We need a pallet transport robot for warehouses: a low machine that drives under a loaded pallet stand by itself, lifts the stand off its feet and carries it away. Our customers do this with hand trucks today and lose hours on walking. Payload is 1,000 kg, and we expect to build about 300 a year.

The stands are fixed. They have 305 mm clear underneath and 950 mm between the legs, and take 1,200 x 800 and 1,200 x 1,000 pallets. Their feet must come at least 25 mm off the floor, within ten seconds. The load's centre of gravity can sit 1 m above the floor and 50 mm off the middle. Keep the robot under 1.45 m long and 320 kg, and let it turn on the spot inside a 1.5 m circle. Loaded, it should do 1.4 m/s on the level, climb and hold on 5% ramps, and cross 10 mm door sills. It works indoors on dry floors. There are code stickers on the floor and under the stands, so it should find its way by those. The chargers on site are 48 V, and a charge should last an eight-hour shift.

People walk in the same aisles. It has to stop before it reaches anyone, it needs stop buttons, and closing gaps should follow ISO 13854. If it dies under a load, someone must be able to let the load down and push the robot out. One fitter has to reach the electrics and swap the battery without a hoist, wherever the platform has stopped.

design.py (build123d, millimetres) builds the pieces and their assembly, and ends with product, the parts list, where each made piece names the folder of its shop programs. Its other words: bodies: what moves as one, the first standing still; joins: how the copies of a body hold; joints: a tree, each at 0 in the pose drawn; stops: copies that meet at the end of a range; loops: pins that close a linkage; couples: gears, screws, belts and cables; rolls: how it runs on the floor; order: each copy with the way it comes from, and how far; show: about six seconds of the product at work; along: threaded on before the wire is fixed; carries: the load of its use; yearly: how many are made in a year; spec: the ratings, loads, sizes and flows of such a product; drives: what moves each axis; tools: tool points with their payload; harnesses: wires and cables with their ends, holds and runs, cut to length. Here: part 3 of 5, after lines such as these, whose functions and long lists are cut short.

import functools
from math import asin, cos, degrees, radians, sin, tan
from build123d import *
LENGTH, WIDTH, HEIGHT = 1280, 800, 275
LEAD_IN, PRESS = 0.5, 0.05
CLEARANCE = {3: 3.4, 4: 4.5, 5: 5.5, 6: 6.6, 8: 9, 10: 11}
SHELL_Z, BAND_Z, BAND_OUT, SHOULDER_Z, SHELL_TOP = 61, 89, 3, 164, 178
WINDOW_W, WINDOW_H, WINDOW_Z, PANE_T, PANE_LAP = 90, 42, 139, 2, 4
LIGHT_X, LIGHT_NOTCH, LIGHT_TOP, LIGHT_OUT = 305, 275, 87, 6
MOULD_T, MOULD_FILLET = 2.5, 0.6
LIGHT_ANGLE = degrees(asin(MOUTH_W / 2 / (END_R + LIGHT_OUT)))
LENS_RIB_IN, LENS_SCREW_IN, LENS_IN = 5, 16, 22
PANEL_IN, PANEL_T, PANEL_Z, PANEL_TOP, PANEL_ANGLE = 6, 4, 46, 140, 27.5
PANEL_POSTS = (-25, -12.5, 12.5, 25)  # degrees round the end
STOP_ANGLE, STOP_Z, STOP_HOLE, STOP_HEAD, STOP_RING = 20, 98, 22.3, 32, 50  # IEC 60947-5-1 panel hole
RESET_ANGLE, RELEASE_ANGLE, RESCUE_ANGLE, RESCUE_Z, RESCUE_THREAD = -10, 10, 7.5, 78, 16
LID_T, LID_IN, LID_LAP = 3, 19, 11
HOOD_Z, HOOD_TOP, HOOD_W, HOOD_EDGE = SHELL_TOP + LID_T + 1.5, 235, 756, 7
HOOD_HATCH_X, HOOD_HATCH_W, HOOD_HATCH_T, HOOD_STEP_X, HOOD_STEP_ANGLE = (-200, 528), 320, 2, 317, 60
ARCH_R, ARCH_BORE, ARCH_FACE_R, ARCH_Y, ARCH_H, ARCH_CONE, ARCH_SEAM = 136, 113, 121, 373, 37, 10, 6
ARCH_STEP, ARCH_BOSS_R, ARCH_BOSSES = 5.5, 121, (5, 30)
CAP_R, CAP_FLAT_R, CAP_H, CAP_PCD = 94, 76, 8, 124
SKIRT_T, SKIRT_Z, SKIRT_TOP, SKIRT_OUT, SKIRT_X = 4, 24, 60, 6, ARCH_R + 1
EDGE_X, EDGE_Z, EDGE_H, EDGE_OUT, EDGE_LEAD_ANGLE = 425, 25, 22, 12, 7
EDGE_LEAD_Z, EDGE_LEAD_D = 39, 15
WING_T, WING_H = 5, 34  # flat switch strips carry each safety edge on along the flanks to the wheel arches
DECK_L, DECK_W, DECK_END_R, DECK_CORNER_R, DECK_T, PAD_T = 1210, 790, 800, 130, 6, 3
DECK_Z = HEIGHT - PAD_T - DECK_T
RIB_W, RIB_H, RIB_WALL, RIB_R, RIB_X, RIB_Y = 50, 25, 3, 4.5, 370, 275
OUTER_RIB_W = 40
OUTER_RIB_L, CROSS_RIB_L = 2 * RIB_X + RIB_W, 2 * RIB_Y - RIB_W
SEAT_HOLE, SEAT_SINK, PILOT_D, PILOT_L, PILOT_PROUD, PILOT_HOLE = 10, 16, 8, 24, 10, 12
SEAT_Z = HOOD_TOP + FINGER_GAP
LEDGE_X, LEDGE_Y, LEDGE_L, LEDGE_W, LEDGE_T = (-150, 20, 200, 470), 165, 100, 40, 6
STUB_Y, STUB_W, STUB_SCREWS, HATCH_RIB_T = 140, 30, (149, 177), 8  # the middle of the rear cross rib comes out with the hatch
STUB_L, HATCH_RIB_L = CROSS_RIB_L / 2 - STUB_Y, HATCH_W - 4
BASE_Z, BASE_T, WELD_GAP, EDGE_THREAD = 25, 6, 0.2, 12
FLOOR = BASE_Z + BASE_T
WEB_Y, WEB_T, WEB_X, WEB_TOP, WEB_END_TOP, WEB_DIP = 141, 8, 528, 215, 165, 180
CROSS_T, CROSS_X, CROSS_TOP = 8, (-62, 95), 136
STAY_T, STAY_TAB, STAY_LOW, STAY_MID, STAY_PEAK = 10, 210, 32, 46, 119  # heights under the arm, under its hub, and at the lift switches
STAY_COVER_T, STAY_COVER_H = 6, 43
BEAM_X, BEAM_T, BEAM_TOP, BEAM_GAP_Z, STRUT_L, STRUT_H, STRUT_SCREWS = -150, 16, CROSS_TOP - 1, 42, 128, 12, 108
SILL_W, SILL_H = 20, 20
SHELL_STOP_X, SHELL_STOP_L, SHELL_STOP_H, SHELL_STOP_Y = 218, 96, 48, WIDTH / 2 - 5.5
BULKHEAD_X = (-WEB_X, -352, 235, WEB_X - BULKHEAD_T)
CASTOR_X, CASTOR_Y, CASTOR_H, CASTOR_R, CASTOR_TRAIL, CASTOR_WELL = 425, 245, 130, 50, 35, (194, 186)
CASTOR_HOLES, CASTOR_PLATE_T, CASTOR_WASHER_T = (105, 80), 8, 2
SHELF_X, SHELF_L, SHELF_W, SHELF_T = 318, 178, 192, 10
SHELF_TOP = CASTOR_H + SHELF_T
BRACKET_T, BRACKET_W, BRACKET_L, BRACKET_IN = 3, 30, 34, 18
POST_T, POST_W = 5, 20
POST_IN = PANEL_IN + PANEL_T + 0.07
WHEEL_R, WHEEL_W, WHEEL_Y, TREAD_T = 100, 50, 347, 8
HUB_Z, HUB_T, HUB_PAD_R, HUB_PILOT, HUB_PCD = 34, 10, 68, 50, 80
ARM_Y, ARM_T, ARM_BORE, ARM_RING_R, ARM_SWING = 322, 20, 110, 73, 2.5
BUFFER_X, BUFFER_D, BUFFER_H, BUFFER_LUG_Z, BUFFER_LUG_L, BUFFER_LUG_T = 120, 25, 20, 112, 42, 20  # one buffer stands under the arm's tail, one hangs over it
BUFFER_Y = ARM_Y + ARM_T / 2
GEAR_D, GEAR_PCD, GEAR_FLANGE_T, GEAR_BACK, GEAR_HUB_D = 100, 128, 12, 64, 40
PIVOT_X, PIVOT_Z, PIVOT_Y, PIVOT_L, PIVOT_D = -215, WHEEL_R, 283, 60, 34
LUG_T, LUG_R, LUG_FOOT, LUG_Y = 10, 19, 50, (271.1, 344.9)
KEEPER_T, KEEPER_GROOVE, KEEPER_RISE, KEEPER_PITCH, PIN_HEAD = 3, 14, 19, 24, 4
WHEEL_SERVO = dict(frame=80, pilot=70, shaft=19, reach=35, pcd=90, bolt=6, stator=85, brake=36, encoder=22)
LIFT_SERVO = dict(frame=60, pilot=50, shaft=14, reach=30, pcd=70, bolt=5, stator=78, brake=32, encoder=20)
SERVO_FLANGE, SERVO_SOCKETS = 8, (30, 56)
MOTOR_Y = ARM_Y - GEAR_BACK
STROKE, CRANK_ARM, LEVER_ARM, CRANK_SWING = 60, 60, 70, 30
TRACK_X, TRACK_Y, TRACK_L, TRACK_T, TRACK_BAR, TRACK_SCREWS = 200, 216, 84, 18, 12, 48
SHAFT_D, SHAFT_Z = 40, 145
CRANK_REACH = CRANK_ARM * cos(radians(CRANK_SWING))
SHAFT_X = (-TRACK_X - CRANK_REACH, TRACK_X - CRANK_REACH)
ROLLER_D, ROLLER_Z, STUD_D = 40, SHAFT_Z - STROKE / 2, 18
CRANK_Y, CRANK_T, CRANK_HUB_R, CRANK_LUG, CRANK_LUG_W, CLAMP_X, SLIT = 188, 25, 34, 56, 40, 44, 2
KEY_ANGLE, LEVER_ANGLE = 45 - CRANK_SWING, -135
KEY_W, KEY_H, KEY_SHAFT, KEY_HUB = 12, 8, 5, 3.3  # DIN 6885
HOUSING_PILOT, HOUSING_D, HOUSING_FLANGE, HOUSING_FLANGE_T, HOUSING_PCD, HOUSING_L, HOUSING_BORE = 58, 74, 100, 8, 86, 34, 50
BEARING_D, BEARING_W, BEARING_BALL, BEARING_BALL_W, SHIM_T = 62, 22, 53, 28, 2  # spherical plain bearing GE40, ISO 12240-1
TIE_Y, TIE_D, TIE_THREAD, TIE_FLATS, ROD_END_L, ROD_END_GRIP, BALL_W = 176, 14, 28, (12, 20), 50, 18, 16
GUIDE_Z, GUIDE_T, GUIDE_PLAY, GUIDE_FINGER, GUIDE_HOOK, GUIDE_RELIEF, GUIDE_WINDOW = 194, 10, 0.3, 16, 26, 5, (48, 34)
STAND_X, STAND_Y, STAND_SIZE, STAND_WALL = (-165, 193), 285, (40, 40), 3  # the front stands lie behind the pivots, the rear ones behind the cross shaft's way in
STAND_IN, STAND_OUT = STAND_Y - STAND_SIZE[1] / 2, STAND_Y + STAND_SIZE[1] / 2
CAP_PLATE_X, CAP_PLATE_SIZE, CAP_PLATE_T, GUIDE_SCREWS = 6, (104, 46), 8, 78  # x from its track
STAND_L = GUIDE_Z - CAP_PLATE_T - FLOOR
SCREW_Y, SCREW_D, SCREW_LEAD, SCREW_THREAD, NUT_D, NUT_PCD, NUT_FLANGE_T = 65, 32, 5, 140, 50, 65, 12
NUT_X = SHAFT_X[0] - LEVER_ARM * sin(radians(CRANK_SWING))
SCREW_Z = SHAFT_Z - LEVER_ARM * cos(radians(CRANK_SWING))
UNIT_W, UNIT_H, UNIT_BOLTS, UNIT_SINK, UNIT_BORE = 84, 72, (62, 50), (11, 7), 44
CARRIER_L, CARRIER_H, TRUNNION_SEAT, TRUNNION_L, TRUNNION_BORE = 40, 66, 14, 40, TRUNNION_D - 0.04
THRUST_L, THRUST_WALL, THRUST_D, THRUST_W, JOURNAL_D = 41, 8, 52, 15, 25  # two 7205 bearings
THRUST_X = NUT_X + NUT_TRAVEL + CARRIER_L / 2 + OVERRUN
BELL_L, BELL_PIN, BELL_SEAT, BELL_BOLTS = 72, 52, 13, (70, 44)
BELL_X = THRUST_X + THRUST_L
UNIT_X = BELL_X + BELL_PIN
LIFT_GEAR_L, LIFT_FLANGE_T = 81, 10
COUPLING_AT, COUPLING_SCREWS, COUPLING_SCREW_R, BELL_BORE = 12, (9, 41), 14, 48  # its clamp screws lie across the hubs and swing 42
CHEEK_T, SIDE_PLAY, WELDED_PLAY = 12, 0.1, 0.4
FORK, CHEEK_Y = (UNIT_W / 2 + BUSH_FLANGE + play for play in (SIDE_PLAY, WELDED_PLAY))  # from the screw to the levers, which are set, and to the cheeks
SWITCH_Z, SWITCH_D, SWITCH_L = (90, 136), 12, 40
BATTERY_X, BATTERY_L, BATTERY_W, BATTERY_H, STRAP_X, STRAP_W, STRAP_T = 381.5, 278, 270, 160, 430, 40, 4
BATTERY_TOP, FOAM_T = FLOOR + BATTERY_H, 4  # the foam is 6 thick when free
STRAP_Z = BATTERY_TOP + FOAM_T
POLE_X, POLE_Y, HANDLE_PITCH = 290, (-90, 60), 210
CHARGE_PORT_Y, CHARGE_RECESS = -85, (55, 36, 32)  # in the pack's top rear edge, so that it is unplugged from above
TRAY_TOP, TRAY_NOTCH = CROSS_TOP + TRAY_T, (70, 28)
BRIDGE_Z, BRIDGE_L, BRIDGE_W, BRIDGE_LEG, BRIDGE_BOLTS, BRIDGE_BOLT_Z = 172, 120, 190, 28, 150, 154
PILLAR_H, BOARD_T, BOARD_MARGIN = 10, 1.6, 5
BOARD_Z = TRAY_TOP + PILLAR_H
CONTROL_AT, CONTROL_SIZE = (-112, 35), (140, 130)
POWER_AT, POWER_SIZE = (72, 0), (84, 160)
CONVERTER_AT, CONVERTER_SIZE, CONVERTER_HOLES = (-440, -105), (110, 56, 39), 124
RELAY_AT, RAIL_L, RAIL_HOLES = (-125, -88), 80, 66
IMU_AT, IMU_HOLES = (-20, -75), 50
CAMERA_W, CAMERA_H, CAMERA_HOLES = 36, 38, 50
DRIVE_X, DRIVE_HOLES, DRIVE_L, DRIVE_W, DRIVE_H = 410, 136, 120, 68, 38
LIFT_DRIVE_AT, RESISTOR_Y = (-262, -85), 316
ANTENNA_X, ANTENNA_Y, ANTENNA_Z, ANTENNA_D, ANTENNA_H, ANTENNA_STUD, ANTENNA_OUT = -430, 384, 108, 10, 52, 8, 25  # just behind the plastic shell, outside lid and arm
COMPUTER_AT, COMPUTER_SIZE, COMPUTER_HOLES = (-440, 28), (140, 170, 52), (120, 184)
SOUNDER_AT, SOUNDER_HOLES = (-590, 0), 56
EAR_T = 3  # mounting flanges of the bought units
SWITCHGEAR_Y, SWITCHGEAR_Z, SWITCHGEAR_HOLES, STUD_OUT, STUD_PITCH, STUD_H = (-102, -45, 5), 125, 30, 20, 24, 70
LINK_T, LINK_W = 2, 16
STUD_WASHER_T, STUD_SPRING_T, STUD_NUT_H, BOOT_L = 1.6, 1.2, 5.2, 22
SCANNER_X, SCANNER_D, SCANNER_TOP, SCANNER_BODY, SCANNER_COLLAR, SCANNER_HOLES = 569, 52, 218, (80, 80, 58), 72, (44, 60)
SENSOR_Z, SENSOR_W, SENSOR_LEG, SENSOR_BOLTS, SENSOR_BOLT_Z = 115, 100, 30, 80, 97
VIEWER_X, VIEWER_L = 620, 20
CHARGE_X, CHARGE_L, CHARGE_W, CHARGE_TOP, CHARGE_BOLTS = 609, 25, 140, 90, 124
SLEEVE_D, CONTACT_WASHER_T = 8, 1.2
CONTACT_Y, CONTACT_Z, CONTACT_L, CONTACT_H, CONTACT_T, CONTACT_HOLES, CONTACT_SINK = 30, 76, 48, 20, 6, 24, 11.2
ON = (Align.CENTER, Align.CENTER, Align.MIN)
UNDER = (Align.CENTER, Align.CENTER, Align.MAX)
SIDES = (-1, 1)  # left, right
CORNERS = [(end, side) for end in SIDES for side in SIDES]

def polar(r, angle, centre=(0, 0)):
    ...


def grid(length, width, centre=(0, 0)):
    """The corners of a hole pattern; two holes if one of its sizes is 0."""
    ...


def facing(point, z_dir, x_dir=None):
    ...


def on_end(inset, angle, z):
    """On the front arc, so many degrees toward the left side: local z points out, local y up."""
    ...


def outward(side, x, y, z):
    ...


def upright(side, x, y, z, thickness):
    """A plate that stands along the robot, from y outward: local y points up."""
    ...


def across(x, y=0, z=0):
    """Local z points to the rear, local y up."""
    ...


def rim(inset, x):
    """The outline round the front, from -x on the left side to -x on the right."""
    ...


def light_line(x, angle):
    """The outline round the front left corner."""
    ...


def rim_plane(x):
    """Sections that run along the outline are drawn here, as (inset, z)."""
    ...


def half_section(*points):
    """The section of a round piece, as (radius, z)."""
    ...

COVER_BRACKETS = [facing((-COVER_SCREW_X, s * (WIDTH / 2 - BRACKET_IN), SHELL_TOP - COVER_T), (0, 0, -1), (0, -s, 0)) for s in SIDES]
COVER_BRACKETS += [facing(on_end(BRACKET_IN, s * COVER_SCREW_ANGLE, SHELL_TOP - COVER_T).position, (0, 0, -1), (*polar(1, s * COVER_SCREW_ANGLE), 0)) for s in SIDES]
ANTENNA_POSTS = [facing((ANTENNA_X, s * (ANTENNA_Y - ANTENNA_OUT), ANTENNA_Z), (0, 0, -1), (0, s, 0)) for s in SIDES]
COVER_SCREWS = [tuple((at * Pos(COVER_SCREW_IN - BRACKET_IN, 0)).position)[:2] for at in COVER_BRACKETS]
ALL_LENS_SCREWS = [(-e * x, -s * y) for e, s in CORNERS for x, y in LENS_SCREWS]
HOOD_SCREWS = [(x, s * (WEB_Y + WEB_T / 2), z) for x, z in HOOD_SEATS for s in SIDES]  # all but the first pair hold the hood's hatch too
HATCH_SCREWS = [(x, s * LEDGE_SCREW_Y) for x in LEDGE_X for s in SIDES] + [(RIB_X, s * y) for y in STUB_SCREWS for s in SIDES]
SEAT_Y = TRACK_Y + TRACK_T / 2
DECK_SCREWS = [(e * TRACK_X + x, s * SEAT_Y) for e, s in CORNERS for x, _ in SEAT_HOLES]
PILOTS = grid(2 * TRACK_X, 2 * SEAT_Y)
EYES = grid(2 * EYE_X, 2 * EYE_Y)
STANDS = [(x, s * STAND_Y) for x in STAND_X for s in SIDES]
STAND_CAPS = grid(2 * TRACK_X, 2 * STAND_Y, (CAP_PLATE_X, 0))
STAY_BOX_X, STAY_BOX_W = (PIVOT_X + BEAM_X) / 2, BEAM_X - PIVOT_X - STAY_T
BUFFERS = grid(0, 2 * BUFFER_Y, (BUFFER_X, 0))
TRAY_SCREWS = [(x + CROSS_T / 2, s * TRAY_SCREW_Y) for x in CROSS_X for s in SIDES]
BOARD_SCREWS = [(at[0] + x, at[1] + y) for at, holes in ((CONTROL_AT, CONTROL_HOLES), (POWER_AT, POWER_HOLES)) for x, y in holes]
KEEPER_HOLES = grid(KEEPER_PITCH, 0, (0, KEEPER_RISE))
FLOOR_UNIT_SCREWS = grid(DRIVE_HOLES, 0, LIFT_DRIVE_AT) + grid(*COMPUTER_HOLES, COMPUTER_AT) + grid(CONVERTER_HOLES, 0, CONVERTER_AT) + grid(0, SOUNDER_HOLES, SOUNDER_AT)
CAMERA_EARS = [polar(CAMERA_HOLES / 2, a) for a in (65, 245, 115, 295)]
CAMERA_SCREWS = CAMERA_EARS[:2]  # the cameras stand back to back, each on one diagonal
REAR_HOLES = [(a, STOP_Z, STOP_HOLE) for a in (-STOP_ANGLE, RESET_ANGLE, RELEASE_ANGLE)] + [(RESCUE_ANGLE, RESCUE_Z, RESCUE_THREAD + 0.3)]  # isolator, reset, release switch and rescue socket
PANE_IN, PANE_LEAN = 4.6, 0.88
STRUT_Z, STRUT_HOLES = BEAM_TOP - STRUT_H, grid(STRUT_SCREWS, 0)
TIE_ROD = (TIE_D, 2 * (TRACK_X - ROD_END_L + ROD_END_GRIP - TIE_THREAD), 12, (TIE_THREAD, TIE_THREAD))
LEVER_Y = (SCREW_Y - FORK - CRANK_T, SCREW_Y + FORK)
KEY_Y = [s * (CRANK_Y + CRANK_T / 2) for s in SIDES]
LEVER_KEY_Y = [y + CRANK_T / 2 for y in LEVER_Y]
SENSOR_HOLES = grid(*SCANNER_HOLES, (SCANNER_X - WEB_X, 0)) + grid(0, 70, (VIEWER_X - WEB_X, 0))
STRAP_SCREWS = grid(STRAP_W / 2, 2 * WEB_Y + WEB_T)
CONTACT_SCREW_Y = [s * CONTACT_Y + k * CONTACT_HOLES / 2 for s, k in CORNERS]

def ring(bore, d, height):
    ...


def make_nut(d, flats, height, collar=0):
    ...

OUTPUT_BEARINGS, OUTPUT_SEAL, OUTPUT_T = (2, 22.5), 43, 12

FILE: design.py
# ---- Castors


def make_castor_plate():
    """The top face lies on z = 0."""
    with BuildPart() as plate:
        with BuildSketch():
            RectangleRounded(CASTOR_HOLES[0] + 28, CASTOR_HOLES[1] + 28, 12)
        extrude(amount=-CASTOR_PLATE_T)
        revolve(half_section((0, 0), (45, 0), (45, -14), (20, -14), (20, -22.2), (28, -22.2), (28, -26), (0, -26)), Axis.Z)
        with GridLocations(*CASTOR_HOLES, 2, 2):
            Hole(CLEARANCE[10] / 2)
    return plate.part


def make_castor_fork():
    axle = CASTOR_R - CASTOR_H
    with BuildPart() as fork:
        revolve(half_section((0, -26.5), (28.5, -26.5), (28.5, -22.1), (20.04, -22.1), (20.04, -14.02), (45, -14.02), (45, -28.5), (0, -28.5)), Axis.Z)
        with BuildSketch(Plane.XZ):
            Polygon((-35, -28), (CASTOR_TRAIL - 12, axle - 14), (CASTOR_TRAIL + 15, axle - 14), (43, -28), align=None)
        extrude(amount=7.9, both=True)
        with Locations(Location((CASTOR_TRAIL, 0, axle), (90, 0, 0))):
            Hole(7.54)
    return fork.part


def make_castor_wheels():
    with BuildPart() as wheels:
        with Locations((0, 0, -20), (0, 0, 20)):
            Cylinder(CASTOR_R, 24)
        fillet(wheels.edges().filter_by(GeomType.CIRCLE), 3)
        Cylinder(7.5, 66)
    return wheels.part


# ---- Electrical units


def eared_box(length, width, height, holes):
    """A housing on a flange with M4 holes."""
    with BuildPart() as unit:
        Box(length, width, height, align=ON)
        fillet(unit.edges().filter_by(Axis.Z), 3)
        with BuildSketch():
            RectangleRounded(max(length, *(2 * x + 12 for x, _ in holes)), max(width, *(2 * y + 12 for _, y in holes)), 3)
        extrude(amount=EAR_T)
        with Locations(*holes):
            Hole(CLEARANCE[4] / 2)
    return unit.part


def make_servo_drive():
    case = eared_box(DRIVE_L, DRIVE_W, DRIVE_H, grid(DRIVE_HOLES, 0))
    with BuildPart() as drive:
        add(case)
        with Locations((22, 0, DRIVE_H)), GridLocations(0, 9, 1, 7):  # fins
            Box(60, 5, 8, mode=Mode.SUBTRACT)
    return drive.part


def make_computer():
    case = eared_box(*COMPUTER_SIZE, grid(*COMPUTER_HOLES))
    with BuildPart() as computer:
        add(case)
        with Locations((0, 50, COMPUTER_SIZE[2])), GridLocations(10, 0, 12, 1):  # fins
            Box(5, 56, 12, mode=Mode.SUBTRACT)
    return computer.part


def make_antenna():
    with BuildPart() as antenna:
        with Locations((0, 0, -ANTENNA_STUD)):
            Cylinder(ANTENNA_D / 2, ANTENNA_STUD + ANTENNA_H, align=ON)
        fillet(antenna.edges().sort_by(Axis.Z)[-1], 3)
        with BuildSketch():
            RegularPolygon(7, 6, major_radius=False)
        extrude(amount=5)
    return antenna.part


def make_code_camera():
    case = eared_box(CAMERA_W, CAMERA_W, CAMERA_H, CAMERA_EARS)
    with BuildPart() as camera:
        add(case)
        Cylinder(15, CAMERA_H + 14, align=ON)
        with Locations((0, 0, CAMERA_H + 14)):
            Hole(8, 2)
    return camera.part


def make_battery():
    with BuildPart() as pack:
        Box(BATTERY_L, BATTERY_W, BATTERY_H, align=ON)
        fillet(pack.edges().filter_by(Axis.Z), 10)
        with Locations((0, 0, BATTERY_H)), GridLocations(HANDLE_PITCH, 0, 2, 1):  # sunk handles
            Box(30, 90, 30, mode=Mode.SUBTRACT)
        with Locations((BATTERY_L / 2, CHARGE_PORT_Y, BATTERY_H)):
            Box(*CHARGE_RECESS, align=(Align.MAX, Align.CENTER, Align.MAX), mode=Mode.SUBTRACT)
        with Locations(*[(POLE_X - BATTERY_X, y, BATTERY_H) for y in POLE_Y]):
            Cylinder(9, 4, align=ON)
            Cylinder(3, 16, align=ON)
    return pack.part


def make_strap_foam():  # as squeezed
    with BuildPart() as foam:
        Box(STRAP_W, BATTERY_W - 20, FOAM_T, align=ON)
    return foam.part


def switchgear(depth, height):
    """A unit that hangs on a wall at x = 0 by two screws at z = 0, with two M6 studs on top."""
    with BuildPart() as unit:
        with Locations((0, 0, STUD_H - 4)):
            Box(depth, 46, height, align=(Align.MAX, Align.CENTER, Align.MAX))
            fillet(unit.edges().filter_by(Axis.Z).group_by(Axis.X)[0], 8)
            Box(EAR_T, 46, STUD_H + 3, align=(Align.MAX, Align.CENTER, Align.MAX))
        with Locations(*[(-STUD_OUT, s * STUD_PITCH / 2, STUD_H) for s in SIDES]):
            Cylinder(8, 4, align=UNDER)
            Cylinder(3, 12, align=ON)
        with Locations(*[across(0, s * SWITCHGEAR_HOLES / 2) for s in SIDES]):
            Hole(CLEARANCE[4] / 2)
    return unit.part


def make_stud_nut():  # with its captive spring washer pressed flat
    washer, hexagon = ring(6.1, 12, STUD_SPRING_T), make_nut(6, 10, STUD_NUT_H)
    with BuildPart() as nut:
        add(washer)
        with Locations((0, 0, STUD_SPRING_T)):
            add(hexagon)
    return nut.part


def make_stud_cap():
    """Grips the nut and covers its washers; the lug's top face is z = 0"""
    washers = STUD_WASHER_T + STUD_SPRING_T
    with BuildPart() as cap:
        Cylinder(7.5, 13.5, align=ON)
        fillet(cap.edges().sort_by(Axis.Z)[-1], 2)
        Cylinder(6.2, washers, align=ON, mode=Mode.SUBTRACT)
        with BuildSketch():
            RegularPolygon(4.9, 6, major_radius=False)
        extrude(amount=12, mode=Mode.SUBTRACT)
    return cap.part


def make_terminal_boot():  # a stud cap with a hood over the lug's barrel
    cap = make_stud_cap()
    with BuildPart() as boot:
        with Locations((0, 0, -LUG)):
            Box(BOOT_L, 13, 11, align=(Align.MIN, Align.CENTER, Align.MIN))
            fillet(boot.edges().filter_by(Axis.X).group_by(Axis.Z)[-1], 3)
            Cylinder(8.5, 11, align=ON)
        Hole(7)
        add(cap)
        with Locations((6, 0, -LUG)):
            Box(BOOT_L, 10, 9.5, align=(Align.MIN, Align.CENTER, Align.MIN), mode=Mode.SUBTRACT)
    return boot.part


def make_rail():  # EN 60715 top-hat rail 35 x 7.5
    with BuildPart() as rail:
        with BuildSketch(Plane.XZ):
            Polygon((0, 0), (13.5, 0), (13.5, 6.5), (17.5, 6.5), (17.5, 7.5), (12.5, 7.5), (12.5, 1), (0, 1), align=None)
            mirror(about=Plane.YZ)
        extrude(amount=RAIL_L / 2, both=True)
        with GridLocations(0, RAIL_HOLES, 1, 2):
            Hole(CLEARANCE[4] / 2)
    return rail.part


def make_safety_relay():
    with BuildPart() as relay:
        with BuildSketch(Plane.XZ):
            Polygon((0, 7.5), (17.6, 7.5), (17.6, 6.4), (16.9, 6.4), (17.8, 3), (48, 3), (48, 44), (30, 44), (30, 62), (0, 62), align=None)
            mirror(about=Plane.YZ)
        extrude(amount=67.5 / 2, both=True)
    return relay.part


def make_scanner():
    with BuildPart() as scanner:
        Box(*SCANNER_BODY, align=ON)  # under the lid
        fillet(scanner.edges().filter_by(Axis.Z), 10)
        Cylinder(SCANNER_COLLAR / 2, SHELL_TOP + LID_T - SENSOR_Z, align=ON)
        Cylinder(SCANNER_D / 2, SCANNER_TOP - SENSOR_Z, align=ON)
        fillet(scanner.edges().sort_by(Axis.Z)[-1], 3)
        with GridLocations(*SCANNER_HOLES, 2, 2):
            Hole(2, 8)
    return scanner.part


def viewer():
    with BuildPart() as case:
        Box(VIEWER_L, WINDOW_W + 2, WINDOW_H + 4, align=ON)
        fillet(case.edges().filter_by(Axis.X), 4)
        with GridLocations(0, 70, 1, 2):
            Hole(2, 8)
    return case.part


def make_depth_camera():
    case = viewer()
    with BuildPart() as camera:
        add(case)
        with Locations(*[across(-VIEWER_L / 2, y, WINDOW_Z - SENSOR_Z) for y in (-28, 0, 28)]):
            Hole(7, 2)
    return camera.part


def make_display():
    case = viewer()
    with BuildPart() as display:
        add(case)
        chamfer(display.faces().sort_by(Axis.X)[-1].edges(), 2)
    return display.part


def actuator(*head):
    """What shows of a panel switch, with its threaded 22 mm barrel."""
    with BuildPart() as part:
        revolve(half_section((0, -14), (11, -14), (11, 0), (14.5, 0), (14.5, 3), *head), Axis.Z)
    return part.part


def make_stop_button():
    blank = actuator((9, 3), (9, 8), (STOP_HEAD / 2, 8), (STOP_HEAD / 2, 19), (0, 19))
    with BuildPart() as button:
        add(blank)
        fillet(button.edges().sort_by(Axis.Z)[-1], 6)
    return button.part

def make_isolator_knob():
    blank = actuator((17, 3), (17, 7), (0, 7))
    with BuildPart() as knob:
        add(blank)
        Box(9, 32, 18, align=ON)
        fillet(knob.edges().group_by(Axis.Z)[-1], 3)
    return knob.part


def make_reset_button():
    return actuator((11, 3), (11, 6), (0, 6))


def make_release_switch():  # drawn without its key
    blank = actuator((11, 3), (10, 12), (0, 12))
    with BuildPart() as lock:
        add(blank)
        with Locations((0, 0, 12)):
            Box(2, 9, 16, mode=Mode.SUBTRACT)
    return lock.part


def make_rescue_socket():  # M12 to IEC 61076-2-101, with its dust cap on
    with BuildPart() as socket:
        revolve(half_section((0, -10), (RESCUE_THREAD / 2, -10), (RESCUE_THREAD / 2, 3), (7, 3), (7, 13), (6, 14), (0, 14)), Axis.Z)
        with BuildSketch():
            RegularPolygon(9.5, 6, major_radius=False)
        extrude(amount=3)
    return socket.part


def make_contact_block(width, height, depth):
    """Screws onto the barrel from behind the panel."""
    with BuildPart() as block:
        Cylinder(14.5, 6, align=UNDER)
        with Locations((0, 0, -6)):
            Box(width, height, depth - 6, align=UNDER)
        Hole(11, 11)
    return block.part


def make_safety_edge():
    path = rim(0, EDGE_X)
    with BuildPart() as edge:
        with BuildSketch(rim_plane(EDGE_X)) as section:
            with Locations((-SKIRT_OUT - EDGE_OUT, EDGE_Z)):
                Rectangle(EDGE_OUT, EDGE_H, align=Align.MIN)
            fillet(section.vertices().group_by(Axis.X)[0], 5)
        sweep(path=path)
        with Locations((-EDGE_X, 0, EDGE_Z)), GridLocations(0, WIDTH + 2 * SKIRT_OUT + WING_T, 1, 2):
            Box(EDGE_X - SKIRT_X, WING_T, WING_H, align=(Align.MIN, Align.CENTER, Align.MIN))
    return edge.part


STRIP_Z, STRIP_W, STRIP_X = 73, 12, LIGHT_X + 8


@functools.cache
def make_left_strip():
    path = light_line(STRIP_X, LIGHT_ANGLE + 0.5)
    low, high = STRIP_Z - STRIP_W / 2, STRIP_Z + STRIP_W / 2
    with BuildPart() as strip:
        with BuildSketch(rim_plane(STRIP_X)):
            Polygon((LENS_RIB_IN - 4, low), (LENS_RIB_IN + 0.06, low), (LENS_RIB_IN + 0.27, high), (LENS_RIB_IN - 4, high), align=None)
        sweep(path=path)
    return strip.part


def make_right_strip():
    left = make_left_strip()
    with BuildPart() as strip:
        mirror(left, about=Plane.XZ)
    return strip.part


MOUNT_H = 6


def make_tie_mount():
    with BuildPart() as mount:
        Box(19, 19, 1.5, align=ON)
        Box(11, 8, MOUNT_H, align=ON)
        with Locations((0, 0, 3)):
            Box(5.5, 8, 3, mode=Mode.SUBTRACT)
    return mount.part


def make_lift_switch():
    with BuildPart() as switch:
        Cylinder(SWITCH_D / 2, SWITCH_L, align=ON)
        chamfer(switch.edges().filter_by(GeomType.CIRCLE), LEAD_IN)
    return switch.part


# ---- Where the copies stand. Pairs are listed left, right or front, rear.

ENDS = [Location(), Rot(0, 0, 180)]
FLIP = Rot(180, 0, 0)


def at_height(points, z):
    return [Pos(x, y, z) for x, y in points]


def each(frames, *offsets):
    return [frame * offset for frame in frames for offset in offsets]


def bolt_circle(pcd, count, start, z):
    return at_height([polar(pcd / 2, start + k * 360 / count) for k in range(count)], z)


def inward(side, x, y, z):
    return outward(side, x, y, z) * FLIP


def on_screw(x):
    return across(x, SCREW_Y, SCREW_Z)


GEARBOXES = [outward(s, 0, ARM_Y, WHEEL_R) for s in SIDES]
MOTORS = [facing((0, s * MOTOR_Y, WHEEL_R), (0, s, 0), (0, 0, 1)) for s in SIDES]
WHEELS = [outward(s, 0, WHEEL_Y, WHEEL_R) for s in SIDES]
CASTORS = at_height(grid(2 * CASTOR_X, 2 * CASTOR_Y), CASTOR_H)
CASTOR_BOLTS = each(each(CASTORS, FLIP), *at_height(grid(*CASTOR_HOLES), CASTOR_PLATE_T))
LUG_FACE = LUG_Y[1] + LUG_T
UNIT_SIDES = Pos(0, SCREW_Y, 0)
KEY_WAY = (cos(radians(KEY_ANGLE)), 0, sin(radians(KEY_ANGLE)))
SHAFTS = [facing((x, 0, SHAFT_Z), KEY_WAY, (0, 1, 0)) for x in SHAFT_X]
SHAFT_ENDS = [(x, s) for x in SHAFT_X for s in SIDES]
HOUSINGS = [outward(s, x, WEB_Y + WEB_T, SHAFT_Z) for x, s in SHAFT_ENDS]
ROLLERS = [outward(s, x + CRANK_REACH, CRANK_Y + CRANK_T, ROLLER_Z) for x, s in SHAFT_ENDS]
TIE_X, TIE_Z = polar(LEVER_ARM, 90 - CRANK_SWING, (0, SHAFT_Z))
TIE_PINS = [outward(s, x + TIE_X, TIE_Y, TIE_Z) * Rot(0, 0, 180 * (x > 0)) for x, s in SHAFT_ENDS]
ROD_ENDS = each(TIE_PINS, facing((0, 0, 0), (-1, 0, 0), (0, 1, 0)))
CARRIER = on_screw(NUT_X - CARRIER_L / 2)
BALL_SCREW = on_screw(THRUST_X + THRUST_WALL)
LIFT_GEARBOX = on_screw(BELL_X + BELL_L)
LIFT_MOTOR = facing((BELL_X + BELL_L + LIFT_GEAR_L, SCREW_Y, SCREW_Z), (-1, 0, 0), (0, -1, 0))
ARCHES = [facing((0, s * ARCH_Y, WHEEL_R), (0, s, 0), (-s, 0, 0)) for s in SIDES]
SENSOR_BRACKETS = each(ENDS, facing((-WEB_X, 0, SENSOR_Z), (0, 0, -1), (-1, 0, 0)))
DRIVES = [Pos(DRIVE_X, s * CASTOR_Y, SHELF_TOP) for s in SIDES] + [Pos(*LIFT_DRIVE_AT, FLOOR) * ENDS[1]]
RESISTORS = [Pos(DRIVE_X, s * RESISTOR_Y, SHELF_TOP) for s in SIDES]
ANTENNAS = at_height(grid(0, 2 * ANTENNA_Y, (ANTENNA_X, 0)), ANTENNA_Z)
CAMERAS = [Pos(0, 0, TRAY_TOP), Pos(0, 0, CROSS_TOP) * FLIP]
SWITCHGEAR = [Pos(BULKHEAD_X[2], y, SWITCHGEAR_Z) for y in SWITCHGEAR_Y]
STUDS = each(SWITCHGEAR, *[Pos(-STUD_OUT, s * STUD_PITCH / 2, STUD_H) for s in SIDES])
POLES = [Pos(POLE_X, y, BATTERY_TOP + 4) for y in POLE_Y]
LUG = 1.2  # thickness of a cable lug
FUSE_OUT = (0.75, -0.66, 0)  # the way of the lead from the fuse to the isolator
LUG_TOPS = [facing((at * Pos(0, 0, stack)).position, (0, 0, 1), way) for at, stack, way in zip(
    POLES + STUDS, (LUG, LUG, LUG, LUG, 2 * LUG, LINK_T, LINK_T, LUG), [(-1, 0, 0)] * 2 + [FUSE_OUT] + [(1, 0, 0)] * 5)]  # the first four stay live with the isolator off
STOPS = each(ENDS, on_end(PANEL_IN, STOP_ANGLE, STOP_Z))
ISOLATOR, RESET, RELEASE, RESCUE = (ENDS[1] * on_end(PANEL_IN, angle, z) for angle, z, _ in REAR_HOLES)
PANES = each(ENDS, Location((PANE_IN - LENGTH / 2, 0, WINDOW_Z), (0, PANE_LEAN, 0)) * Pos(LENGTH / 2 - PANE_IN, 0, -WINDOW_Z))
CHARGE_FACE = CHARGE_X + CHARGE_L
RIB_Z = DECK_Z - RIB_H / 2
TRACKS = [upright(s, e * TRACK_X, TRACK_Y, 0, TRACK_T) for e, s in CORNERS]
GUIDE_BOLTS = [p for cap in STAND_CAPS for p in grid(GUIDE_SCREWS, 0, cap)]
BUFFER_LUGS = [Location((STAND_X[1], s * BUFFER_Y, BUFFER_LUG_Z), (0, 0, 90 - 90 * s)) for s in SIDES]
CONTACT_STUDS = [across(CHARGE_X - LUG * (abs(y) > CONTACT_Y), y, CONTACT_Z) * FLIP for y in CONTACT_SCREW_Y]

AT = {
    "Base plate": [Pos(0, 0, BASE_Z)],
    "Web": [upright(s, 0, WEB_Y, 0, WEB_T) for s in SIDES],
    "Cross member": [across(x) for x in CROSS_X],
    "Sill": [Location((x + CROSS_T + SILL_W / 2, 0, FLOOR + SILL_H / 2), (0, 0, 90)) for x in CROSS_X],
    "Outrigger": [Location((CROSS_X[1] + CROSS_T / 2, 0), 90 - 90 * s) * across(-CROSS_T / 2) for s in SIDES],
    "Pivot stay": [Location((PIVOT_X, 0), 90 - 90 * s) * across(-STAY_T / 2) for s in SIDES],
    "Beam stay": [Location((BEAM_X, 0), 90 - 90 * s) * across(-STAY_T / 2) for s in SIDES],
    "Stay cover": [facing((STAY_BOX_X, s * STAND_IN, FLOOR + STAY_COVER_H), (0, 0, -1), (0, -s, 0)) for s in SIDES],
    "Pivot beam": [across(BEAM_X - BEAM_T / 2)],
    "Beam strut": [Location((BEAM_X, SCREW_Y, STRUT_Z), (0, 0, 90))],
    "Strut screw": [Pos(BEAM_X, SCREW_Y + y, BEAM_TOP - UNIT_SINK[1]) for y, _ in STRUT_HOLES],
    "Track stop": [Location((TRACK_X - CROSS_T / 2, 0), 90 - 90 * s) * across(-CROSS_T / 2, WEB_Y + WEB_T, FLOOR) for s in SIDES],
    "Guide stand": [facing((x, y, FLOOR + STAND_L / 2), (0, 1, 0), (0, 0, 1)) for x, y in STANDS],
    "Stand cap": at_height(STAND_CAPS, FLOOR + STAND_L),
    "Buffer lug": BUFFER_LUGS,
    "Shell stop": [upright(s, e * SHELL_STOP_X, SHELL_STOP_Y, FLOOR, POST_T) for e, s in CORNERS],
    "End bulkhead": [across(BULKHEAD_X[0]), across(BULKHEAD_X[3])],
    "Open bulkhead": [across(BULKHEAD_X[1])],
    "Battery bulkhead": [across(BULKHEAD_X[2])],
    "Cheek": [UNIT_SIDES * upright(s, UNIT_X, CHEEK_Y, SCREW_Z, CHEEK_T) for s in SIDES],
    "Castor shelf": [facing((SHELF_X, s * CASTOR_Y, SHELF_TOP), (0, 0, -1), (1, 0, 0)) for s in SIDES],
    "Pivot lug": [upright(s, PIVOT_X, y, PIVOT_Z, LUG_T) for s in SIDES for y in LUG_Y],
    "Arch post": each(ARCHES, Pos(0, 0, -POST_T), Rot(0, 180, 0)),
    "Cover bracket": each(ENDS, *COVER_BRACKETS),
    "Antenna post": ANTENNA_POSTS,
    "Panel post": each(ENDS, *[on_end(POST_IN + POST_T, a, STOP_Z) for a in PANEL_POSTS]),
    "Skirt": ENDS,
    "Castor plate": CASTORS,
    "Castor fork": CASTORS,
    "Castor wheels": each(CASTORS, Location((CASTOR_TRAIL, 0, CASTOR_R - CASTOR_H), (90, 0, 0))),
    "Castor washer": CASTOR_BOLTS,
    "Castor screw": each(CASTOR_BOLTS, Pos(0, 0, CASTOR_WASHER_T)),
    "Swing arm": [upright(s, 0, ARM_Y, WHEEL_R, ARM_T) for s in SIDES],
    "Arm hub": [outward(s, PIVOT_X, PIVOT_Y, PIVOT_Z) for s in SIDES],
    "Castor seat": [Location((-CASTOR_X, s * CASTOR_Y, CASTOR_H), (0, 0, 90 - 90 * s)) for s in SIDES],
    "Buffer": [at for lug_at, p in zip(BUFFER_LUGS, BUFFERS) for at in (lug_at * FLIP, Pos(*p, FLOOR))],
    "Arm bush": [at for s in SIDES for at in (inward(s, PIVOT_X, PIVOT_Y, PIVOT_Z), outward(s, PIVOT_X, PIVOT_Y + PIVOT_L, PIVOT_Z))],
    "Arm pin": [outward(s, PIVOT_X, LUG_FACE, PIVOT_Z) for s in SIDES],
    "Keeper": [upright(s, PIVOT_X, LUG_FACE, PIVOT_Z, KEEPER_T) for s in SIDES] + [UNIT_SIDES * upright(s, UNIT_X, CHEEK_Y + CHEEK_T, SCREW_Z, KEEPER_T) for s in SIDES],
    "Keeper screw": [outward(s, PIVOT_X + x, LUG_FACE + KEEPER_T, PIVOT_Z + z) for s in SIDES for x, z in KEEPER_HOLES]
    + [UNIT_SIDES * outward(s, UNIT_X + x, CHEEK_Y + CHEEK_T + KEEPER_T, SCREW_Z + z) for s in SIDES for x, z in KEEPER_HOLES],
    "Wheel gearbox": GEARBOXES,
    "Wheel gearbox output": GEARBOXES,
    "Wheel gearbox sun": GEARBOXES,
    "Wheel bearing": each(GEARBOXES, *[Pos(0, 0, z) for z in OUTPUT_BEARINGS]),
    "Wheel seal": each(GEARBOXES, Pos(0, 0, OUTPUT_SEAL)),
    "Gearbox screw": each(GEARBOXES, *bolt_circle(GEAR_PCD, 6, 0, ARM_T + GEAR_FLANGE_T)),
    "Wheel motor": MOTORS,
    "Wheel rotor": MOTORS,
    "Wheel brake": each(MOTORS, Pos(0, 0, -WHEEL_SERVO["stator"])),
    "Wheel encoder": each(MOTORS, Pos(0, 0, -WHEEL_SERVO["stator"] - WHEEL_SERVO["brake"])),
    "Wheel motor screw": each(each(MOTORS, FLIP), *bolt_circle(WHEEL_SERVO["pcd"], 4, 45, SERVO_FLANGE)),
    "Wheel core": WHEELS,
    "Tread": WHEELS,
    "Wheel screw": each(WHEELS, *bolt_circle(HUB_PCD, 6, 0, HUB_Z + HUB_T)),
    "Hub cap": each(WHEELS, Pos(0, 0, WHEEL_W)),
    "Hub cap screw": each(WHEELS, *bolt_circle(CAP_PCD, 3, 30, HUB_Z + HUB_T + MOULD_T)),
    "Thrust housing": [on_screw(THRUST_X)],
    "Thrust bearing outer ring": each([BALL_SCREW], Pos(0, 0, 0), Pos(0, 0, THRUST_W)),
    "Thrust bearing inner ring": each([BALL_SCREW], Pos(0, 0, 0), Pos(0, 0, THRUST_W)),
    "Ball screw": [BALL_SCREW],
    "Bearing nut": [BALL_SCREW * Pos(0, 0, 2 * THRUST_W)],
    "Coupling": [on_screw(BELL_X + COUPLING_AT)],
    "Stop washer": [BALL_SCREW * FLIP * Pos(0, 0, SCREW_THREAD)],  # keeps the nut on the screw on the bench; the tracks land 6 before it is reached
    "Stop screw": [BALL_SCREW * FLIP * Pos(0, 0, SCREW_THREAD + 4)],
    "Ball nut": [CARRIER],
    "Nut carrier": [CARRIER],
    "Nut screw": each([CARRIER * FLIP], *bolt_circle(NUT_PCD, 4, 45, NUT_FLANGE_T)),
    "Trunnion": [UNIT_SIDES * outward(s, NUT_X, UNIT_W / 2 - TRUNNION_SEAT, SCREW_Z) for s in SIDES],
    "Trunnion housing": [on_screw(BELL_X)],
    "Thrust screw": each([on_screw(THRUST_X + UNIT_SINK[1]) * FLIP], *at_height(grid(*UNIT_BOLTS), 0)),
    "Unit bush": [UNIT_SIDES * outward(s, UNIT_X, UNIT_W / 2, SCREW_Z) for s in SIDES],
    "Unit pin": [UNIT_SIDES * outward(s, UNIT_X, CHEEK_Y + CHEEK_T, SCREW_Z) for s in SIDES],
    "Lift gearbox": [LIFT_GEARBOX],
    "Lift gearbox output": [LIFT_GEARBOX],
    "Lift gearbox sun": [LIFT_MOTOR * Pos(0, 0, LIFT_SERVO["reach"] - 18)],
    "Lift gearbox screw": each([LIFT_GEARBOX], *at_height(grid(*BELL_BOLTS), LIFT_FLANGE_T)),
    "Lift motor": [LIFT_MOTOR],
    "Lift rotor": [LIFT_MOTOR],
    "Lift brake": [LIFT_MOTOR * Pos(0, 0, -LIFT_SERVO["stator"])],
    "Lift encoder": [LIFT_MOTOR * Pos(0, 0, -LIFT_SERVO["stator"] - LIFT_SERVO["brake"])],
    "Lift motor screw": each([LIFT_MOTOR * FLIP], *bolt_circle(LIFT_SERVO["pcd"], 4, 45, SERVO_FLANGE)),
    "Front shaft": SHAFTS[:1],
    "Rear shaft": SHAFTS[1:],
    "Key": each(SHAFTS, *[Pos(y, 0, SHAFT_D / 2 - KEY_SHAFT) for y in KEY_Y]) + each(SHAFTS[:1], *[Pos(y, 0, SHAFT_D / 2 - KEY_SHAFT) for y in LEVER_KEY_Y]),
    "Crank": [upright(s, x, CRANK_Y, SHAFT_Z, CRANK_T) * Rot(0, 0, KEY_ANGLE) for x, s in SHAFT_ENDS],
    "Lever": [upright(1, SHAFT_X[0], y, SHAFT_Z, CRANK_T) * Rot(0, 0, KEY_ANGLE) for y in LEVER_Y],
    "Lever bush": [UNIT_SIDES * inward(s, NUT_X, FORK, SCREW_Z) for s in SIDES],
    "Bearing housing": HOUSINGS,
    "Shaft bearing": each(HOUSINGS, Pos(0, 0, HOUSING_L - BEARING_W / 2)),
    "Shaft bearing ball": each(HOUSINGS, Pos(0, 0, HOUSING_L - BEARING_W / 2)),
    "Shaft shim": [outward(s, x, CRANK_Y - SHIM_T, SHAFT_Z) for x, s in SHAFT_ENDS],
    "Housing screw": each(HOUSINGS, *bolt_circle(HOUSING_PCD, 4, 45, HOUSING_FLANGE_T)),
    "Roller stud": ROLLERS,
    "Roller": ROLLERS,
    "Roller nut": each(ROLLERS, FLIP * Pos(0, 0, CRANK_T)),
    "Rod end": ROD_ENDS[:2],
    "Rod end ball": ROD_ENDS[:2],
    "Left-hand rod end": ROD_ENDS[2:],
    "Left-hand rod end ball": ROD_ENDS[2:],
    "Tie spacer": each(TIE_PINS, Pos(0, 0, BALL_W / 2)),
    "Tie screw": each(TIE_PINS, FLIP * Pos(0, 0, BALL_W / 2)),
    "Tie nut": each(TIE_PINS[:2], across(ROD_END_L)),
    "Left-hand tie nut": each(TIE_PINS[2:], across(ROD_END_L)),
    "Tie rod": [across(sum(SHAFT_X) / 2 + TIE_X - TIE_ROD[1] / 2, s * TIE_Y, TIE_Z) for s in SIDES],
    "Track": TRACKS,
    "Pilot pin": at_height(PILOTS, SEAT_Z + PILOT_PROUD - PILOT_L),
    "Track guide": [facing((e * TRACK_X, s * SEAT_Y, GUIDE_Z + GUIDE_T * (s < 0)), (0, 0, s), (1, 0, 0)) for e, s in CORNERS],
    "Guide screw": at_height(GUIDE_BOLTS, GUIDE_Z + GUIDE_T),
    "Lift switch": [across(TRACK_L / 2 - TRACK_X + 2, -SEAT_Y, z) for z in SWITCH_Z],
    "Switch nut": [across(BEAM_X + STAY_T / 2, -SEAT_Y, z) for z in SWITCH_Z],
    "Bracket screw": each(ENDS, *[across(-WEB_X - BRACKET_T, s * SENSOR_BOLTS / 2, SENSOR_BOLT_Z) * FLIP for s in SIDES])
    + [across(BULKHEAD_X[1] - BRACKET_T, s * BRIDGE_BOLTS / 2, BRIDGE_BOLT_Z) * FLIP for s in SIDES],
    "Cable bridge": [Pos(BULKHEAD_X[1] - BRACKET_T, 0, BRIDGE_Z) * FLIP],
    "Deck plate": [Pos(0, 0, DECK_Z)],
    "Deck pad": [Pos(0, 0, DECK_Z + DECK_T)],
    "Outer rib": [Pos(0, s * (CROSS_RIB_L + OUTER_RIB_W) / 2, RIB_Z) for s in SIDES],
    "Cross rib": [Location((-RIB_X, 0, RIB_Z), (0, 0, 90))],
    "Rib stub": [Location((RIB_X, s * (STUB_Y + STUB_L / 2), RIB_Z), (0, 0, 90 * s)) for s in SIDES],
    "Hatch ledge": [Location((x, s * (LEDGE_Y + LEDGE_W / 2), DECK_Z - LEDGE_T / 2), (0, 0, 90 - 90 * s)) for x in LEDGE_X for s in SIDES],
    "Deck hatch": [Pos(0, 0, DECK_Z)],
    "Hatch pad": [Pos(0, 0, DECK_Z + DECK_T)],
    "Hatch rib": [Location((RIB_X + e * (RIB_W - HATCH_RIB_T) / 2, 0, RIB_Z), (0, 0, 90)) for e in SIDES],
    "Hatch screw": at_height(HATCH_SCREWS, DECK_Z + DECK_T),
    "Deck seat": [Location((e * TRACK_X, s * SEAT_Y, SEAT_Z), (0, 0, 90 - 90 * s)) for e, s in CORNERS],
    "Eye nut": each(at_height(EYES, DECK_Z), FLIP),
    "Deck screw": at_height(DECK_SCREWS, DECK_Z),
    "Tray": [Pos(0, 0, CROSS_TOP)],
    "Tray screw": at_height(TRAY_SCREWS, TRAY_TOP),
    "Board pillar": at_height(BOARD_SCREWS, TRAY_TOP),
    "Control board": [Pos(*CONTROL_AT, BOARD_Z)],
    "Power board": [Pos(*POWER_AT, BOARD_Z)],
    "Board screw": at_height(BOARD_SCREWS, BOARD_Z + BOARD_T),
    "Code camera": CAMERAS,
    "Inertial unit": [Pos(*IMU_AT, TRAY_TOP)],
    "Rail": [Pos(*RELAY_AT, TRAY_TOP)],
    "Safety relay": [Pos(*RELAY_AT, TRAY_TOP)],
    "Short screw": each(CAMERAS, *at_height(CAMERA_SCREWS, EAR_T)) + at_height(grid(IMU_HOLES, 0, IMU_AT), TRAY_TOP + EAR_T) + at_height(grid(0, RAIL_HOLES, RELAY_AT), TRAY_TOP + 1),
    "Servo drive": DRIVES,
    "Brake resistor": RESISTORS,
    "Antenna": ANTENNAS,
    "Computer": [Pos(*COMPUTER_AT, FLOOR)],
    "Converter": [Pos(*CONVERTER_AT, FLOOR)],
    "Sounder": [Pos(*SOUNDER_AT, FLOOR)],
    "Unit screw": at_height(FLOOR_UNIT_SCREWS, FLOOR + EAR_T) + each(DRIVES[:2] + RESISTORS, *at_height(grid(DRIVE_HOLES, 0), EAR_T)),
    "Main fuse": SWITCHGEAR[:1],
    "Contactor": SWITCHGEAR[1:],
    "Switchgear screw": each(SWITCHGEAR, *[across(-EAR_T, s * SWITCHGEAR_HOLES / 2) * FLIP for s in SIDES]),
    "Link": [Pos((STUDS[3].position + STUDS[4].position) / 2)],
    "Stud washer": LUG_TOPS,
    "Stud nut": each(LUG_TOPS, Pos(0, 0, STUD_WASHER_T)),
    "Terminal boot": LUG_TOPS[:4],
    "Stud cap": LUG_TOPS[4:],
    "Battery": [Pos(BATTERY_X, 0, FLOOR)],
    "Strap foam": [Pos(STRAP_X, 0, BATTERY_TOP)],
    "Battery strap": [Pos(STRAP_X, 0, STRAP_Z)],
    "Strap screw": each([Pos(STRAP_X, 0)], *at_height(STRAP_SCREWS, STRAP_Z + STRAP_T)),
    "Charge block": [Pos(CHARGE_X + CHARGE_L / 2, 0, FLOOR)],
    "Charge block screw": at_height(grid(0, CHARGE_BOLTS, (CHARGE_X + CHARGE_L / 2, 0)), CHARGE_TOP),
    "Charge contact": [across(CHARGE_FACE, s * CONTACT_Y, CONTACT_Z) for s in SIDES],
    "Contact screw": [across(CHARGE_FACE + CONTACT_T, y, CONTACT_Z) for y in CONTACT_SCREW_Y],
    "Contact sleeve": [across(CHARGE_X, y, CONTACT_Z) for y in CONTACT_SCREW_Y],  # contact, sleeve and lug are clamped metal to metal
    "Contact washer": CONTACT_STUDS,
    "Contact nut": each(CONTACT_STUDS, Pos(0, 0, CONTACT_WASHER_T)),
    "Sensor bracket": SENSOR_BRACKETS,
    "Scanner": each(ENDS, Pos(-SCANNER_X, 0, SENSOR_Z)),
    "Depth camera": [Pos(-VIEWER_X, 0, SENSOR_Z)],
    "Display": [ENDS[1] * Pos(-VIEWER_X, 0, SENSOR_Z)],
    "Sensor screw": each(SENSOR_BRACKETS, *at_height(SENSOR_HOLES, BRACKET_T)),
    "Front panel": ENDS[:1],
    "Rear panel": ENDS[1:],
    "Panel screw": each(ENDS, *[on_end(PANEL_IN, a, STOP_Z) for a in PANEL_POSTS]),
    "Stop ring": STOPS,
    "Stop button": each(STOPS, Pos(0, 0, 1)),
    "Stop contacts": each(STOPS, Pos(0, 0, -PANEL_T - 0.15)),
    "Isolator knob": [ISOLATOR],
    "Isolator": [ISOLATOR * Pos(0, 0, -PANEL_T - 0.15)],
    "Reset button": [RESET],
    "Reset contacts": [RESET * Pos(0, 0, -PANEL_T - 0.15)],
    "Release switch": [RELEASE],
    "Release contacts": [RELEASE * Pos(0, 0, -PANEL_T - 0.15)],
    "Rescue socket": [RESCUE],
    "Socket nut": [RESCUE * Pos(0, 0, -PANEL_T - 0.08) * FLIP],
    "Lens pillar": at_height(ALL_LENS_SCREWS, FLOOR),
    "Left lens": ENDS,
    "Right lens": ENDS,
    "Left LED strip": ENDS,
    "Right LED strip": ENDS,
    "Lens screw": at_height(ALL_LENS_SCREWS, SHELL_Z + MOULD_T),
    "Safety edge": ENDS,
    "Grommet": each(ENDS, on_end(SKIRT_T - SKIRT_OUT, EDGE_LEAD_ANGLE, EDGE_LEAD_Z)),
    "Arch half A": ARCHES,
    "Arch half B": ARCHES,
    "Arch screw": each(ARCHES, *[Pos(*polar(ARCH_BOSS_R, 90 + k * (90 - a)), MOULD_T) for k in SIDES for a in ARCH_BOSSES]),
    "Shell": ENDS,
    "Pane": PANES[:1],
    "Display pane": PANES[1:],
    "Front lid": [Pos(0, 0, SHELL_TOP)],
    "Rear lid": [ENDS[1] * Pos(0, 0, SHELL_TOP)],
    "Cover screw": at_height(COVER_SCREWS, SHELL_TOP + LID_T) + each(ENDS[1:], *at_height(COVER_SCREWS[:2], SHELL_TOP), *at_height(COVER_SCREWS[2:], SHELL_TOP + LID_T)),
    "Hood": ENDS[:1],
    "Hood hatch": ENDS[:1],
    "Port glass": [Pos(0, 0, HOOD_TOP - PANE_T)],

    "Hood screw": [Pos(x, y, z + HOOD_HATCH_T * (x > HOOD_HATCH_X[0])) for x, y, z in HOOD_SCREWS],
}
AT["Clamp screw"] = each(AT["Crank"] + AT["Lever"], facing((-CLAMP_X, CRANK_LUG_W / 2, CRANK_T / 2), (0, 1, 0)))

# Cap screws are class 12.9. Every thread without a lock nut is set with medium thread locker, except those that carry current or clamp plastics.
SCREWS = {
    "Castor screw": ("ISO4762", 10, 20), "Keeper screw": ("ISO4762", 5, 12), "Gearbox screw": ("ISO4762", 6, 25), "Wheel motor screw": ("ISO4762", 6, 20),
    "Wheel screw": ("ISO4762", 10, 20), "Hub cap screw": ("ISO4762", 4, 10), "Stop screw": ("ISO4762", 8, 16), "Nut screw": ("ISO4762", 8, 25),
    "Thrust screw": ("ISO4762", 6, 50), "Lift gearbox screw": ("ISO4762", 5, 20), "Lift motor screw": ("ISO4762", 5, 16), "Housing screw": ("ISO4762", 6, 16),
    "Clamp screw": ("ISO4762", 10, 35), "Tie screw": ("ISO4762", 12, 45), "Guide screw": ("ISO7380", 8, 20), "Strut screw": ("ISO4762", 6, 20), "Bracket screw": ("ISO4762", 5, 8),
    "Deck screw": ("ISO4762", 8, 25), "Tray screw": ("ISO4762", 4, 12), "Board screw": ("ISO7380", 3, 6), "Short screw": ("ISO4762", 4, 8),
    "Unit screw": ("ISO4762", 4, 8), "Switchgear screw": ("ISO4762", 4, 8), "Strap screw": ("ISO4762", 4, 12), "Charge block screw": ("ISO4762", 5, 65),
    "Contact screw": ("ISO10642", 5, 40), "Sensor screw": ("ISO4762", 4, 10), "Panel screw": ("ISO7380", 4, 10), "Lens screw": ("ISO7380", 4, 8),
    "Arch screw": ("ISO4762", 4, 8), "Cover screw": ("ISO7380", 5, 12), "Hood screw": ("ISO7380", 4, 12), "Hatch screw": ("ISO10642", 6, 12),
}


# ---- Wiring

BUS = "NAV_24V GND CANH CANL"
SAFE_BUS = "+24V GND CANH CANL STO_A STO_B OK"
CASES = "AHEAD ASTERN CREEP"
CONTROL_SOCKETS = {  # name, x, y, angle, nets from pin 1 on
    "J1": ("24 V in", -61, -44, 0, "VIN GND"),
    "J2": ("Computer", -61, 14, 90, BUS),
    "J3": ("Front loom", -61, -14, 90, f"+24V FIELD_F1 GND FIELD_F2 {CASES} TEST_1 MID_1 TEST_2 MID_2 EDGE_F GND NAV_24V LIGHT_FL NAV_24V LIGHT_FR NAV_24V HORN -"),
    "J4": ("Rear loom", 0, 56, 0, f"+24V FIELD_R1 GND FIELD_R2 {CASES} MID_1 STOP_1 MID_2 STOP_2 EDGE_R GND NAV_24V LIGHT_RR NAV_24V LIGHT_RL +24V RESET {BUS} -"),
    "J5": ("Lift drive", -46, -56, 0, f"{SAFE_BUS} LIFT_BRAKE FREE_LIFT GND"),
    "J6": ("Inertial unit", 62, -44, 90, BUS),
    "J7": ("Lift switches", 43, -56, 0, "+24V GND LOW +24V GND HIGH"),
    "J8": ("Safety inputs", -16, -54, 0, "+24V GND TEST_1 TEST_2 STOP_1 STOP_2 RESET FREE_WHEELS EDGE_F EDGE_R FIELD_F1 FIELD_F2 FIELD_R1 FIELD_R2 MIRROR OK - -"),
    "J9": ("Power board", 61, 30, 90, f"{SAFE_BUS} WHEEL_BRAKES SPEED_LA SPEED_LB SPEED_RA SPEED_RB COIL_A MAIN_A COIL_B MAIN_B MIRROR PRE SENSE GND FREE_WHEELS GND"),
    "J10": ("Safety outputs", 17, -54, 0, f"GND CANH CANL COIL_A COIL_B STO_A STO_B WHEEL_BRAKES LIFT_BRAKE {CASES} SPEED_LA SPEED_LB SPEED_RA SPEED_RB"),
    "J11": ("Brake release", 32, 56, 0, "RESCUE_24V GND KEY_24V FREE_WHEELS FREE_LIFT"),
}
POWER_SOCKETS = {
    "J1": ("From contactors", 33, 17, 0, "DRIVE_48V"),
    "J2": ("Battery minus", 33, 60, 0, "GND"),
    "J3": ("From isolator", 33, -57, 0, "BAT_48V"),
    "J4": ("Left drive supply", 0, -66, 0, "GND LEFT_48V"),
    "J5": ("Right drive supply", 0, 66, 0, "GND RIGHT_48V"),
    "J6": ("Lift drive supply", -33, -30, 90, "GND LIFT_48V"),
    "J7": ("Converter", -34, -47, 90, "GND AUX_48V"),
    "J8": ("Left drive bus", 20, 3, 90, f"{SAFE_BUS} WHEEL_BRAKES FREE_WHEELS GND SPEED_LA SPEED_LB"),
    "J9": ("Right drive bus", -21, 65, 0, f"{SAFE_BUS} WHEEL_BRAKES FREE_WHEELS GND SPEED_RA SPEED_RB"),
    "J10": ("Control board", -33, 38, 90, CONTROL_SOCKETS["J9"][-1]),
    "J11": ("Contactors", 34, -20, 90, "COIL_A MAIN_A +24V MIRROR_MID COIL_B MAIN_B MIRROR_MID MIRROR"),
    "J12": ("Battery bus", 34, 39, 90, "GND CANH CANL"),
}
